Children from about six years old learn their times tables by being asked sums in no fixed order, which usually takes an adult. Schools and parents want a toy that sets the sums itself: a multiplication gear spinner. It is a small hand toy whose gears are in plain sight. The child holds it in one hand and flicks it with the other. When it stops, it shows which of the numbers 1 to 10 is to be multiplied by the toy's one fixed factor. It must turn both ways without end.

The lettering is a separate job. This design must leave a flat place on the front for each number, and one for the factor. The toy is used indoors and carried in school bags. Children will squeeze it, lean on it and try to push pieces out, and no piece may come loose.

The maker is a filament-printing shop with eight printers. It has staff to clear, check and pack the toys, but none to put small pieces together.

| Target or limit | Value |
| --- | --- |
| Yearly volume | 20,000 |
| Size across | 70 mm at most |
| Thickness | 12 mm at most |
| Mass | 30 g at most |
| Flat place for each number and the factor | 7 mm across or more |
| Push at the outer edge to keep it turning | 1 N at most |
| Sideways shake of the flicked piece | 0.5 mm at most, each way |
| Push through the thickness on any one piece | 50 N, nothing comes out |
| Sideways push on the outer edge | 100 N, nothing breaks |
| Storage temperature | up to 45 °C |

---

**What the toy has to survive**

Three load cases follow from the brief:
- a flick along the edge, which needs low friction
- a 100 N sideways push on the edge
- a 50 N thumb push on one piece: the smallest has the fewest teeth to share it, and at the toy's edge it also tilts the outer piece

**1. Ten numbered gears roll between a sun and a ring**

The child pinches a central sun gear and flicks an outer ring. Ten planet gears between them carry the numbers, and an arrow on the sun picks one. With the sun held, the planets orbit at 38/(22 + 38) = 0.633 of the ring's speed, so a new number passes for every 36/0.633 = 57° of ring.

The usual planetary set has a carrier with a pin through each planet. A 3 mm pin would leave a band only 2.65 mm wide inside the planet's roots, where the number needs 7 mm. Blind pins on a back plate would clear the front, but a 2 mm plate takes the toy to the 12 mm limit and adds rubbing faces. I leave the carrier out. The two meshes space the planets, and the planets act as the ring's roller bearing.

**2. Herringbone teeth keep everything in**

Straight teeth would let the planets slide out, and covers to stop them would hide the numbers. A single helix can screw its way out. A herringbone has two opposite helices, so a push along the axis tries to turn its halves in opposite ways and the gear locks. With 0.2 mm at the flanks, a planet locks after about 0.2/0.707 = 0.28 mm.

The helix is 45° at the pitch circle and reverses at half the thickness. Each 5 mm half advances 5 mm round the pitch circle, against a tooth pitch of 4.19 mm. Some part of every mesh therefore always carries. Below 8.4 mm total thickness a half would no longer cover one pitch. I take 10 mm.

**3. Tooth counts: 22, 8 and 38**

Equal spacing of ten planets needs sun plus ring teeth to divide by ten: 22 + 38 = 60. The planets' centres lie on a 40 mm circle, which makes the module 40/30 = 1.333 mm, and neighbours stand 12.36 mm apart. With 21 and 9 teeth the planet's pitch circle alone is 12.0 mm, and its tips would run into its neighbour's. Eight teeth is the most that fits with this total.

The planet is 11.3 mm over the tips, so neighbours clear by 1.06 mm. Profile shift moves 0.15 module from the planets to the sun and ring. Without it the planets would be 11.7 mm across and clear by 0.66 mm, and flank play alone can use 0.57 mm of that.

The pressure angle is 45°. The planet's base radius is then 3.77 mm, inside its 4.15 mm root radius, so the whole flank is a true involute. At 20° the base circle would lie outside the root.

**4. Tips, not flanks, centre the ring**

Flank play alone would let the ring shift 0.2/sin 45° = 0.28 mm at each of two meshes, or 0.59 mm in the worst direction, which is over the limit. I set the tips 0.15 mm from the roots, so they touch first, like rollers. The ring then shakes 0.30/cos 18° = 0.32 mm each way, the worst direction being midway between two planets.

**5. Overall size**

The ring is 61 mm across, with 4.7 mm of wall behind its tooth roots. Scaled up to 70 mm, the toy would weigh about 25 × (70/61)² = 33 g. Scaling down is no better: the sun's tooth tips are 0.39 mm wide, already no more than one bead of a 0.4 mm nozzle.

**6. PLA, printed in mesh in one job**

One-piece herringbones cannot be put together afterwards. Planets pushed fully out into the ring leave a 29.0 mm circle for a 31.4 mm sun. Splitting the sun would make assembly possible, but someone would have to set 200,000 loose planets a year. A straight-pull mould cannot release a herringbone either. So all twelve gears are printed together, in place.

PLA is stiff, prints cleanly and softens at about 55 °C, above the storage limit. At an estimated 2.5 hours a toy, 20,000 toys need 50,000/8 = 6,250 hours per printer a year, about 71% of the calendar.

**What printing asks of each piece**

- *All gears:* they lie flat, so tooth loads run mostly along the layers. The flanks lean 35° and need no supports. In 0.15 mm layers a flank steps 0.11 mm, less than its 0.2 mm gap, so a bead does not land on the mating gear.
- *Ring:* it has a 0.8 mm chamfer on the bed side, because a radius there would start almost flat over the bed. The front edge has a 1.5 mm radius for the finger.
- *Planets:* the running gap is taken off their flanks. They have no bore, which leaves an 8.3 mm disc for the number inside the roots.
- *Sun:* a hexagon hole, 5.3 mm across flats, takes a 5 mm key to ISO 2936 for freeing the gears. The arrow is 9 mm long and engraved two layers (0.3 mm) deep with a bevelled edge. It ends on a tooth, 0.2 mm inside the tip. The sun has sparse infill behind solid skins.

**Bought parts**

None. The key stays in the shop.

**From printer to box**

1. Print the twelve gears on a clean bed, let them cool and lift the toy off whole.
2. Hold the ring, turn the sun with the key until the gears break free, and run them both ways.
3. Check the ring's shake. If it is over 0.4 mm, or the gears bind, correct the printer's flow.
4. Push on each gear to prove that it stays in, then pack.

**Check against the brief**

| Target | Verdict |
| --- | --- |
| 20,000 a year | To be tested: it rests on the 2.5-hour estimate |
| 70 mm across | Met: 61 mm |
| 12 mm thick | Met: 10 mm |
| 30 g | Met: about 25 g, and 29 g if printed solid |
| 7 mm flat places | Met: 8.3 mm on each planet; 11 mm between the sun's hole and roots, clear of the arrow |
| Turns both ways without end | To be tested with the gears tilted, when planets can touch. As drawn there are no stops, and neighbours clear by 1.06 mm |
| A number shown at every stop | Missed: there is no detent, so the arrow can stop between two numbers |
| 1 N to turn | To be tested. Free: 0.11 N ring weight × 0.3 friction = 0.03 N. It may be missed while a finger presses on the ring's face |
| 0.5 mm shake | Met as drawn: 0.32 mm |
| 50 N through the thickness | To be tested, also at the ring's edge, where the push tilts the ring. One planet, pushed itself, shares it over four contacts, 12.5 N each. At a 2.4 mm thick root, with a 1.5 mm lever and 2 mm of tooth length loaded, that is about 10 MPa, against roughly 50 MPa for PLA |
| 100 N sideways | To be tested at the tooth tips. The ring, taken as squeezed with no support from the planets, sees 100 × 28.15/π = 896 N·mm, or about 26 MPa |
| 45 °C | Met: PLA softens at about 55 °C, but a hot car will spoil the toy |

**Weak spots**

- The gaps are tight for gears printed in place, so every printer needs a first-off trial. Planets have no room for a brim and may lift from a dirty bed.
- The ring sags by an estimated 0.8 mm when the toy is held by the sun, and drops further under a fingertip.
- With all play taken up one way, neighbouring planets clear by only about 0.1 mm (an estimate). Tilted to their limits, they can touch. This stays open: if they catch when the ring is turned under a pressing finger, the planets need a smaller tip diameter.
- There is no detent, so the arrow can stop between two numbers. That misses the brief, which wants a number shown at every stop. Either a detent must be added, or the buyer must agree that the child flicks again; we have yet to ask.
- A planet makes 1 + 22/8 = 3.75 turns per orbit, so numbers often arrive sideways or upside down. The lettering must underline 6 and 9.
- The back has no arrow, so it cannot point out an answer.

design.py (build123d, millimetres) builds the pieces and their assembly, and ends with product, the parts list, where each made piece names the folder of its shop programs. Its other words: bodies: what moves as one, the first standing still; joints: a tree, each at 0 in the pose drawn; couples: gears, screws, belts and cables; order: each copy with the way it comes from, and how far; show: about six seconds of the product at work; yearly: how many are made in a year; spec: the ratings, loads, sizes and flows of such a product.

FILE: design.py
"""Times-table gear spinner: a planetary set without a carrier, printed in mesh and held together by its herringbone teeth."""
from math import acos, cos, degrees, pi, radians, sin, tan

from build123d import *


MATERIAL = "PLA"
OUTSIDE_D = 61
THICKNESS = 10
HALF = THICKNESS / 2
EDGE_R = 1.5
BED_CHAMFER = 0.8  # on the rim's back edge
LAYER = 0.15  # of the print: a leaning flank steps by half its running play from one layer to the next

PLANETS = 10
SUN_TEETH = 22
PLANET_TEETH = 8
RING_TEETH = SUN_TEETH + 2 * PLANET_TEETH
ORBIT_R = 20
MODULE = 2 * ORBIT_R / (SUN_TEETH + PLANET_TEETH)
PRESSURE_ANGLE = 45
HELIX_ANGLE = 45  # at the pitch circle; the helix reverses at half the thickness
FLANK_GAP = 0.2  # running play on each flank within a layer, taken off the planets
TIP_GAP = 0.15  # the tips bear on the roots like rollers, and keep the ring centred and the planets upright
PLANET_TIP_D = 11.3
SUN_TIP_D = 31.4
SHIFT = 0.15  # profile shift in modules, from the planets' teeth to those of sun and ring
SUN_ROOT_R = ORBIT_R - PLANET_TIP_D / 2 - TIP_GAP
PLANET_ROOT_R = ORBIT_R - SUN_TIP_D / 2 - TIP_GAP
RING_ROOT_R = ORBIT_R + PLANET_TIP_D / 2 + TIP_GAP
RING_TIP_R = ORBIT_R + PLANET_ROOT_R + TIP_GAP
ORBIT_RATIO = RING_TEETH / (SUN_TEETH + RING_TEETH)  # orbits of the planets for one turn of the ring
ROLL_RATIO = SUN_TEETH / PLANET_TEETH  # turns of a planet against its orbit, for one orbit

HEX_AF = 5.3  # takes a 5 mm hexagon key, ISO 2936, which frees the gears after printing

ARROW_TAIL_R = 6.5
ARROW_NECK_R = 12.2
ARROW_TIP_R = 15.5  # the head fills its tooth, out to the bead that runs round it
ARROW_SHAFT_W = 1.7
ARROW_HEAD_W = 4.6
ARROW_DEPTH = 2 * LAYER
ARROW_BEVEL = 45  # its edge catches the light from every side

ARROW_ANGLE = 90  # the arrow lies on a tooth of the sun
LAG = -9  # the first planet's angle from the arrow

MIDDLE = Plane.XY.offset(HALF)


def polar(radius, angle):
    return Vector(radius, 0).rotate(Axis.Z, angle)


def involute(angle):
    return tan(angle) - angle


def gear_outline(teeth, inner_r, outer_r, shift, gap):
    """Involute teeth between two radii, the first on +x, with gap taken off each flank."""
    pitch = 360 / teeth
    pressure = radians(PRESSURE_ANGLE)
    base_r = MODULE * teeth / 2 * cos(pressure)
    stock = shift * MODULE * sin(pressure) - gap
    radii = [inner_r + (outer_r - inner_r) * i / 4 for i in range(5)]

    def half_width(r):
        return degrees(pi / 2 / teeth + stock / base_r + involute(pressure) - involute(acos(base_r / r)))

    with BuildSketch() as outline:
        with BuildLine():
            for middle in (i * pitch for i in range(teeth)):
                rise = Spline([polar(r, middle - half_width(r)) for r in radii])
                fall = Spline([polar(r, middle + half_width(r)) for r in reversed(radii)])
                RadiusArc(rise @ 1, fall @ 0, -outer_r)
                RadiusArc(fall @ 1, polar(inner_r, middle + pitch - half_width(inner_r)), -inner_r)
        make_face()
    return outline.face()


def helical_gear(teeth, inner_r, outer_r, shift, hand, gap=0):
    """The back half of a herringbone, rising from z = 0; hand is 1 for a right helix and -1 for a left."""
    outline = gear_outline(teeth, inner_r, outer_r, shift, gap)
    twist = degrees(HALF * tan(radians(HELIX_ANGLE)) / (MODULE * teeth / 2))
    return Solid.extrude_linear_with_rotation(outline, (0, 0, 0), (0, 0, HALF), hand * twist)


def make_ring():
    """Inner herringbone teeth in a smooth rim."""
    spaces = helical_gear(RING_TEETH, RING_TIP_R, RING_ROOT_R, -SHIFT, hand=1)
    with BuildPart() as ring:
        with BuildSketch():
            Circle(OUTSIDE_D / 2)
        extrude(amount=THICKNESS)
        fillet(ring.edges().sort_by(Axis.Z)[-1], EDGE_R)
        chamfer(ring.edges().sort_by(Axis.Z)[0], BED_CHAMFER)
        add(spaces, mode=Mode.SUBTRACT)
        add(spaces.mirror(MIDDLE), mode=Mode.SUBTRACT)
    return ring.part


def make_planet():
    """A herringbone pinion without a bore."""
    with BuildPart() as planet:
        add(helical_gear(PLANET_TEETH, PLANET_ROOT_R, PLANET_TIP_D / 2, -SHIFT, hand=1, gap=FLANK_GAP))
        mirror(about=MIDDLE)
    return planet.part


def make_sun():
    """A one-piece herringbone wheel with the key hole and the engraved index arrow, which points along +x."""
    with BuildPart() as sun:
        add(helical_gear(SUN_TEETH, SUN_ROOT_R, SUN_TIP_D / 2, SHIFT, hand=-1))
        mirror(about=MIDDLE)
        with BuildSketch():
            RegularPolygon(HEX_AF / 2, 6, major_radius=False)
        extrude(amount=THICKNESS, mode=Mode.SUBTRACT)
        with BuildSketch(Plane.XY.offset(THICKNESS)):
            with BuildLine():
                Polyline((ARROW_TAIL_R, 0), (ARROW_TAIL_R, ARROW_SHAFT_W / 2), (ARROW_NECK_R, ARROW_SHAFT_W / 2),
                         (ARROW_NECK_R, ARROW_HEAD_W / 2), (ARROW_TIP_R, 0))
                mirror(about=Plane.XZ)
            make_face()
        extrude(amount=-ARROW_DEPTH, taper=ARROW_BEVEL, mode=Mode.SUBTRACT)
    return sun.part


# The gears stand on their backs, in mesh, in use as on the printer's bed
SUN_PLACE = Rotation(0, 0, ARROW_ANGLE)
RING_PLACE = SUN_PLACE * Rotation(0, 0, LAG / ORBIT_RATIO + 180 / RING_TEETH)
# The planets follow each other clockwise, each turned as far as it has rolled from the arrow's tooth
STATIONS = {n + 1: LAG - n * 360 / PLANETS for n in range(PLANETS)}
PLACES = {n: SUN_PLACE * Rotation(0, 0, angle) * Location((ORBIT_R, 0, 0), (0, 0, angle * ROLL_RATIO + 180 / PLANET_TEETH))
          for n, angle in STATIONS.items()}

if __name__ == "__main__":
    planet = make_planet()
    assembly = Compound(children=[
        SUN_PLACE * make_sun(),  # Sun-1
        RING_PLACE * make_ring(),  # Ring-1
        *[place * planet for place in PLACES.values()],  # Planet
    ])

BLUE = {"material": MATERIAL, "finish": "#1691df plastic"}
CENTRE, UP, DOWN = [0, 0, HALF], [0, 0, 1], [0, 0, -1]
ROLLING = range(2, PLANETS + 1)  # the planets that have a joint of their own

product = {
    "name": "Times-table gear spinner",
    "yearly": 20000,  # a wholesale toy, from a farm of printers: its gears can only be made in mesh
    "pieces": {
        "Sun": {"folder": "sun", **BLUE},
        "Ring": {"folder": "ring", **BLUE},
        "Planet": {"folder": "planet", **BLUE},
    },
    "bodies": {
        "sun": ["Sun-1"],
        "ring": ["Ring-1"],
        "orbit": ["Planet-1"],
        **{f"planet {n}": [f"Planet-{n}"] for n in ROLLING},
    },
    # No hinge has a pin: the planets roll free between sun and ring, and the ring rides on them
    "joints": [
        {"name": "flick", "type": "hinge", "on": "sun", "moves": "ring", "at": CENTRE, "axis": UP},
        {"name": "orbit", "type": "hinge", "on": "sun", "moves": "orbit", "at": CENTRE, "axis": UP},
        *[{"name": f"turn {n}", "type": "hinge", "on": "orbit", "moves": f"planet {n}",
           "at": PLACES[n].position + Vector(CENTRE), "axis": UP} for n in ROLLING],
    ],
    # All ten planets mesh alike with ring and sun; each couple names one mesh of a planet that rolls
    "couples": [
        {"follows": "orbit", "drive": "flick", "ratio": ORBIT_RATIO, "between": ["Planet-2", "Ring-1"]},
        *[{"follows": f"turn {n}", "drive": "orbit", "ratio": ROLL_RATIO, "between": [f"Planet-{n}", "Sun-1"]}
          for n in ROLLING],
    ],
    # All twelve gears grow together in one print: nothing is put in afterwards, and nothing comes apart
    "order": [{"put": ["Ring-1", "Sun-1", *[f"Planet-{n}" for n in STATIONS]]}],
    "show": [{"move": {"flick": -STATIONS[8] / ORBIT_RATIO}, "seconds": 3.5},
             {"move": {"flick": -STATIONS[4] / ORBIT_RATIO}, "seconds": 2.5}],
    "spec": {
        "size": [OUTSIDE_D, OUTSIDE_D, THICKNESS],
        "grams": 25,  # the planets and the rim are nearly solid wall
        "work": [{"drive": "flick", "by": "finger", "out": "orbit", "travel": 360 * ORBIT_RATIO}],
        "loads": [*[{"on": copy, "newtons": 50, "way": DOWN} for copy in ("Sun-1", "Ring-1", "Planet-2")],
                  {"on": "Ring-1", "newtons": 100, "way": [-1, 0, 0], "at": [OUTSIDE_D / 2, 0, HALF]}],
    },
}
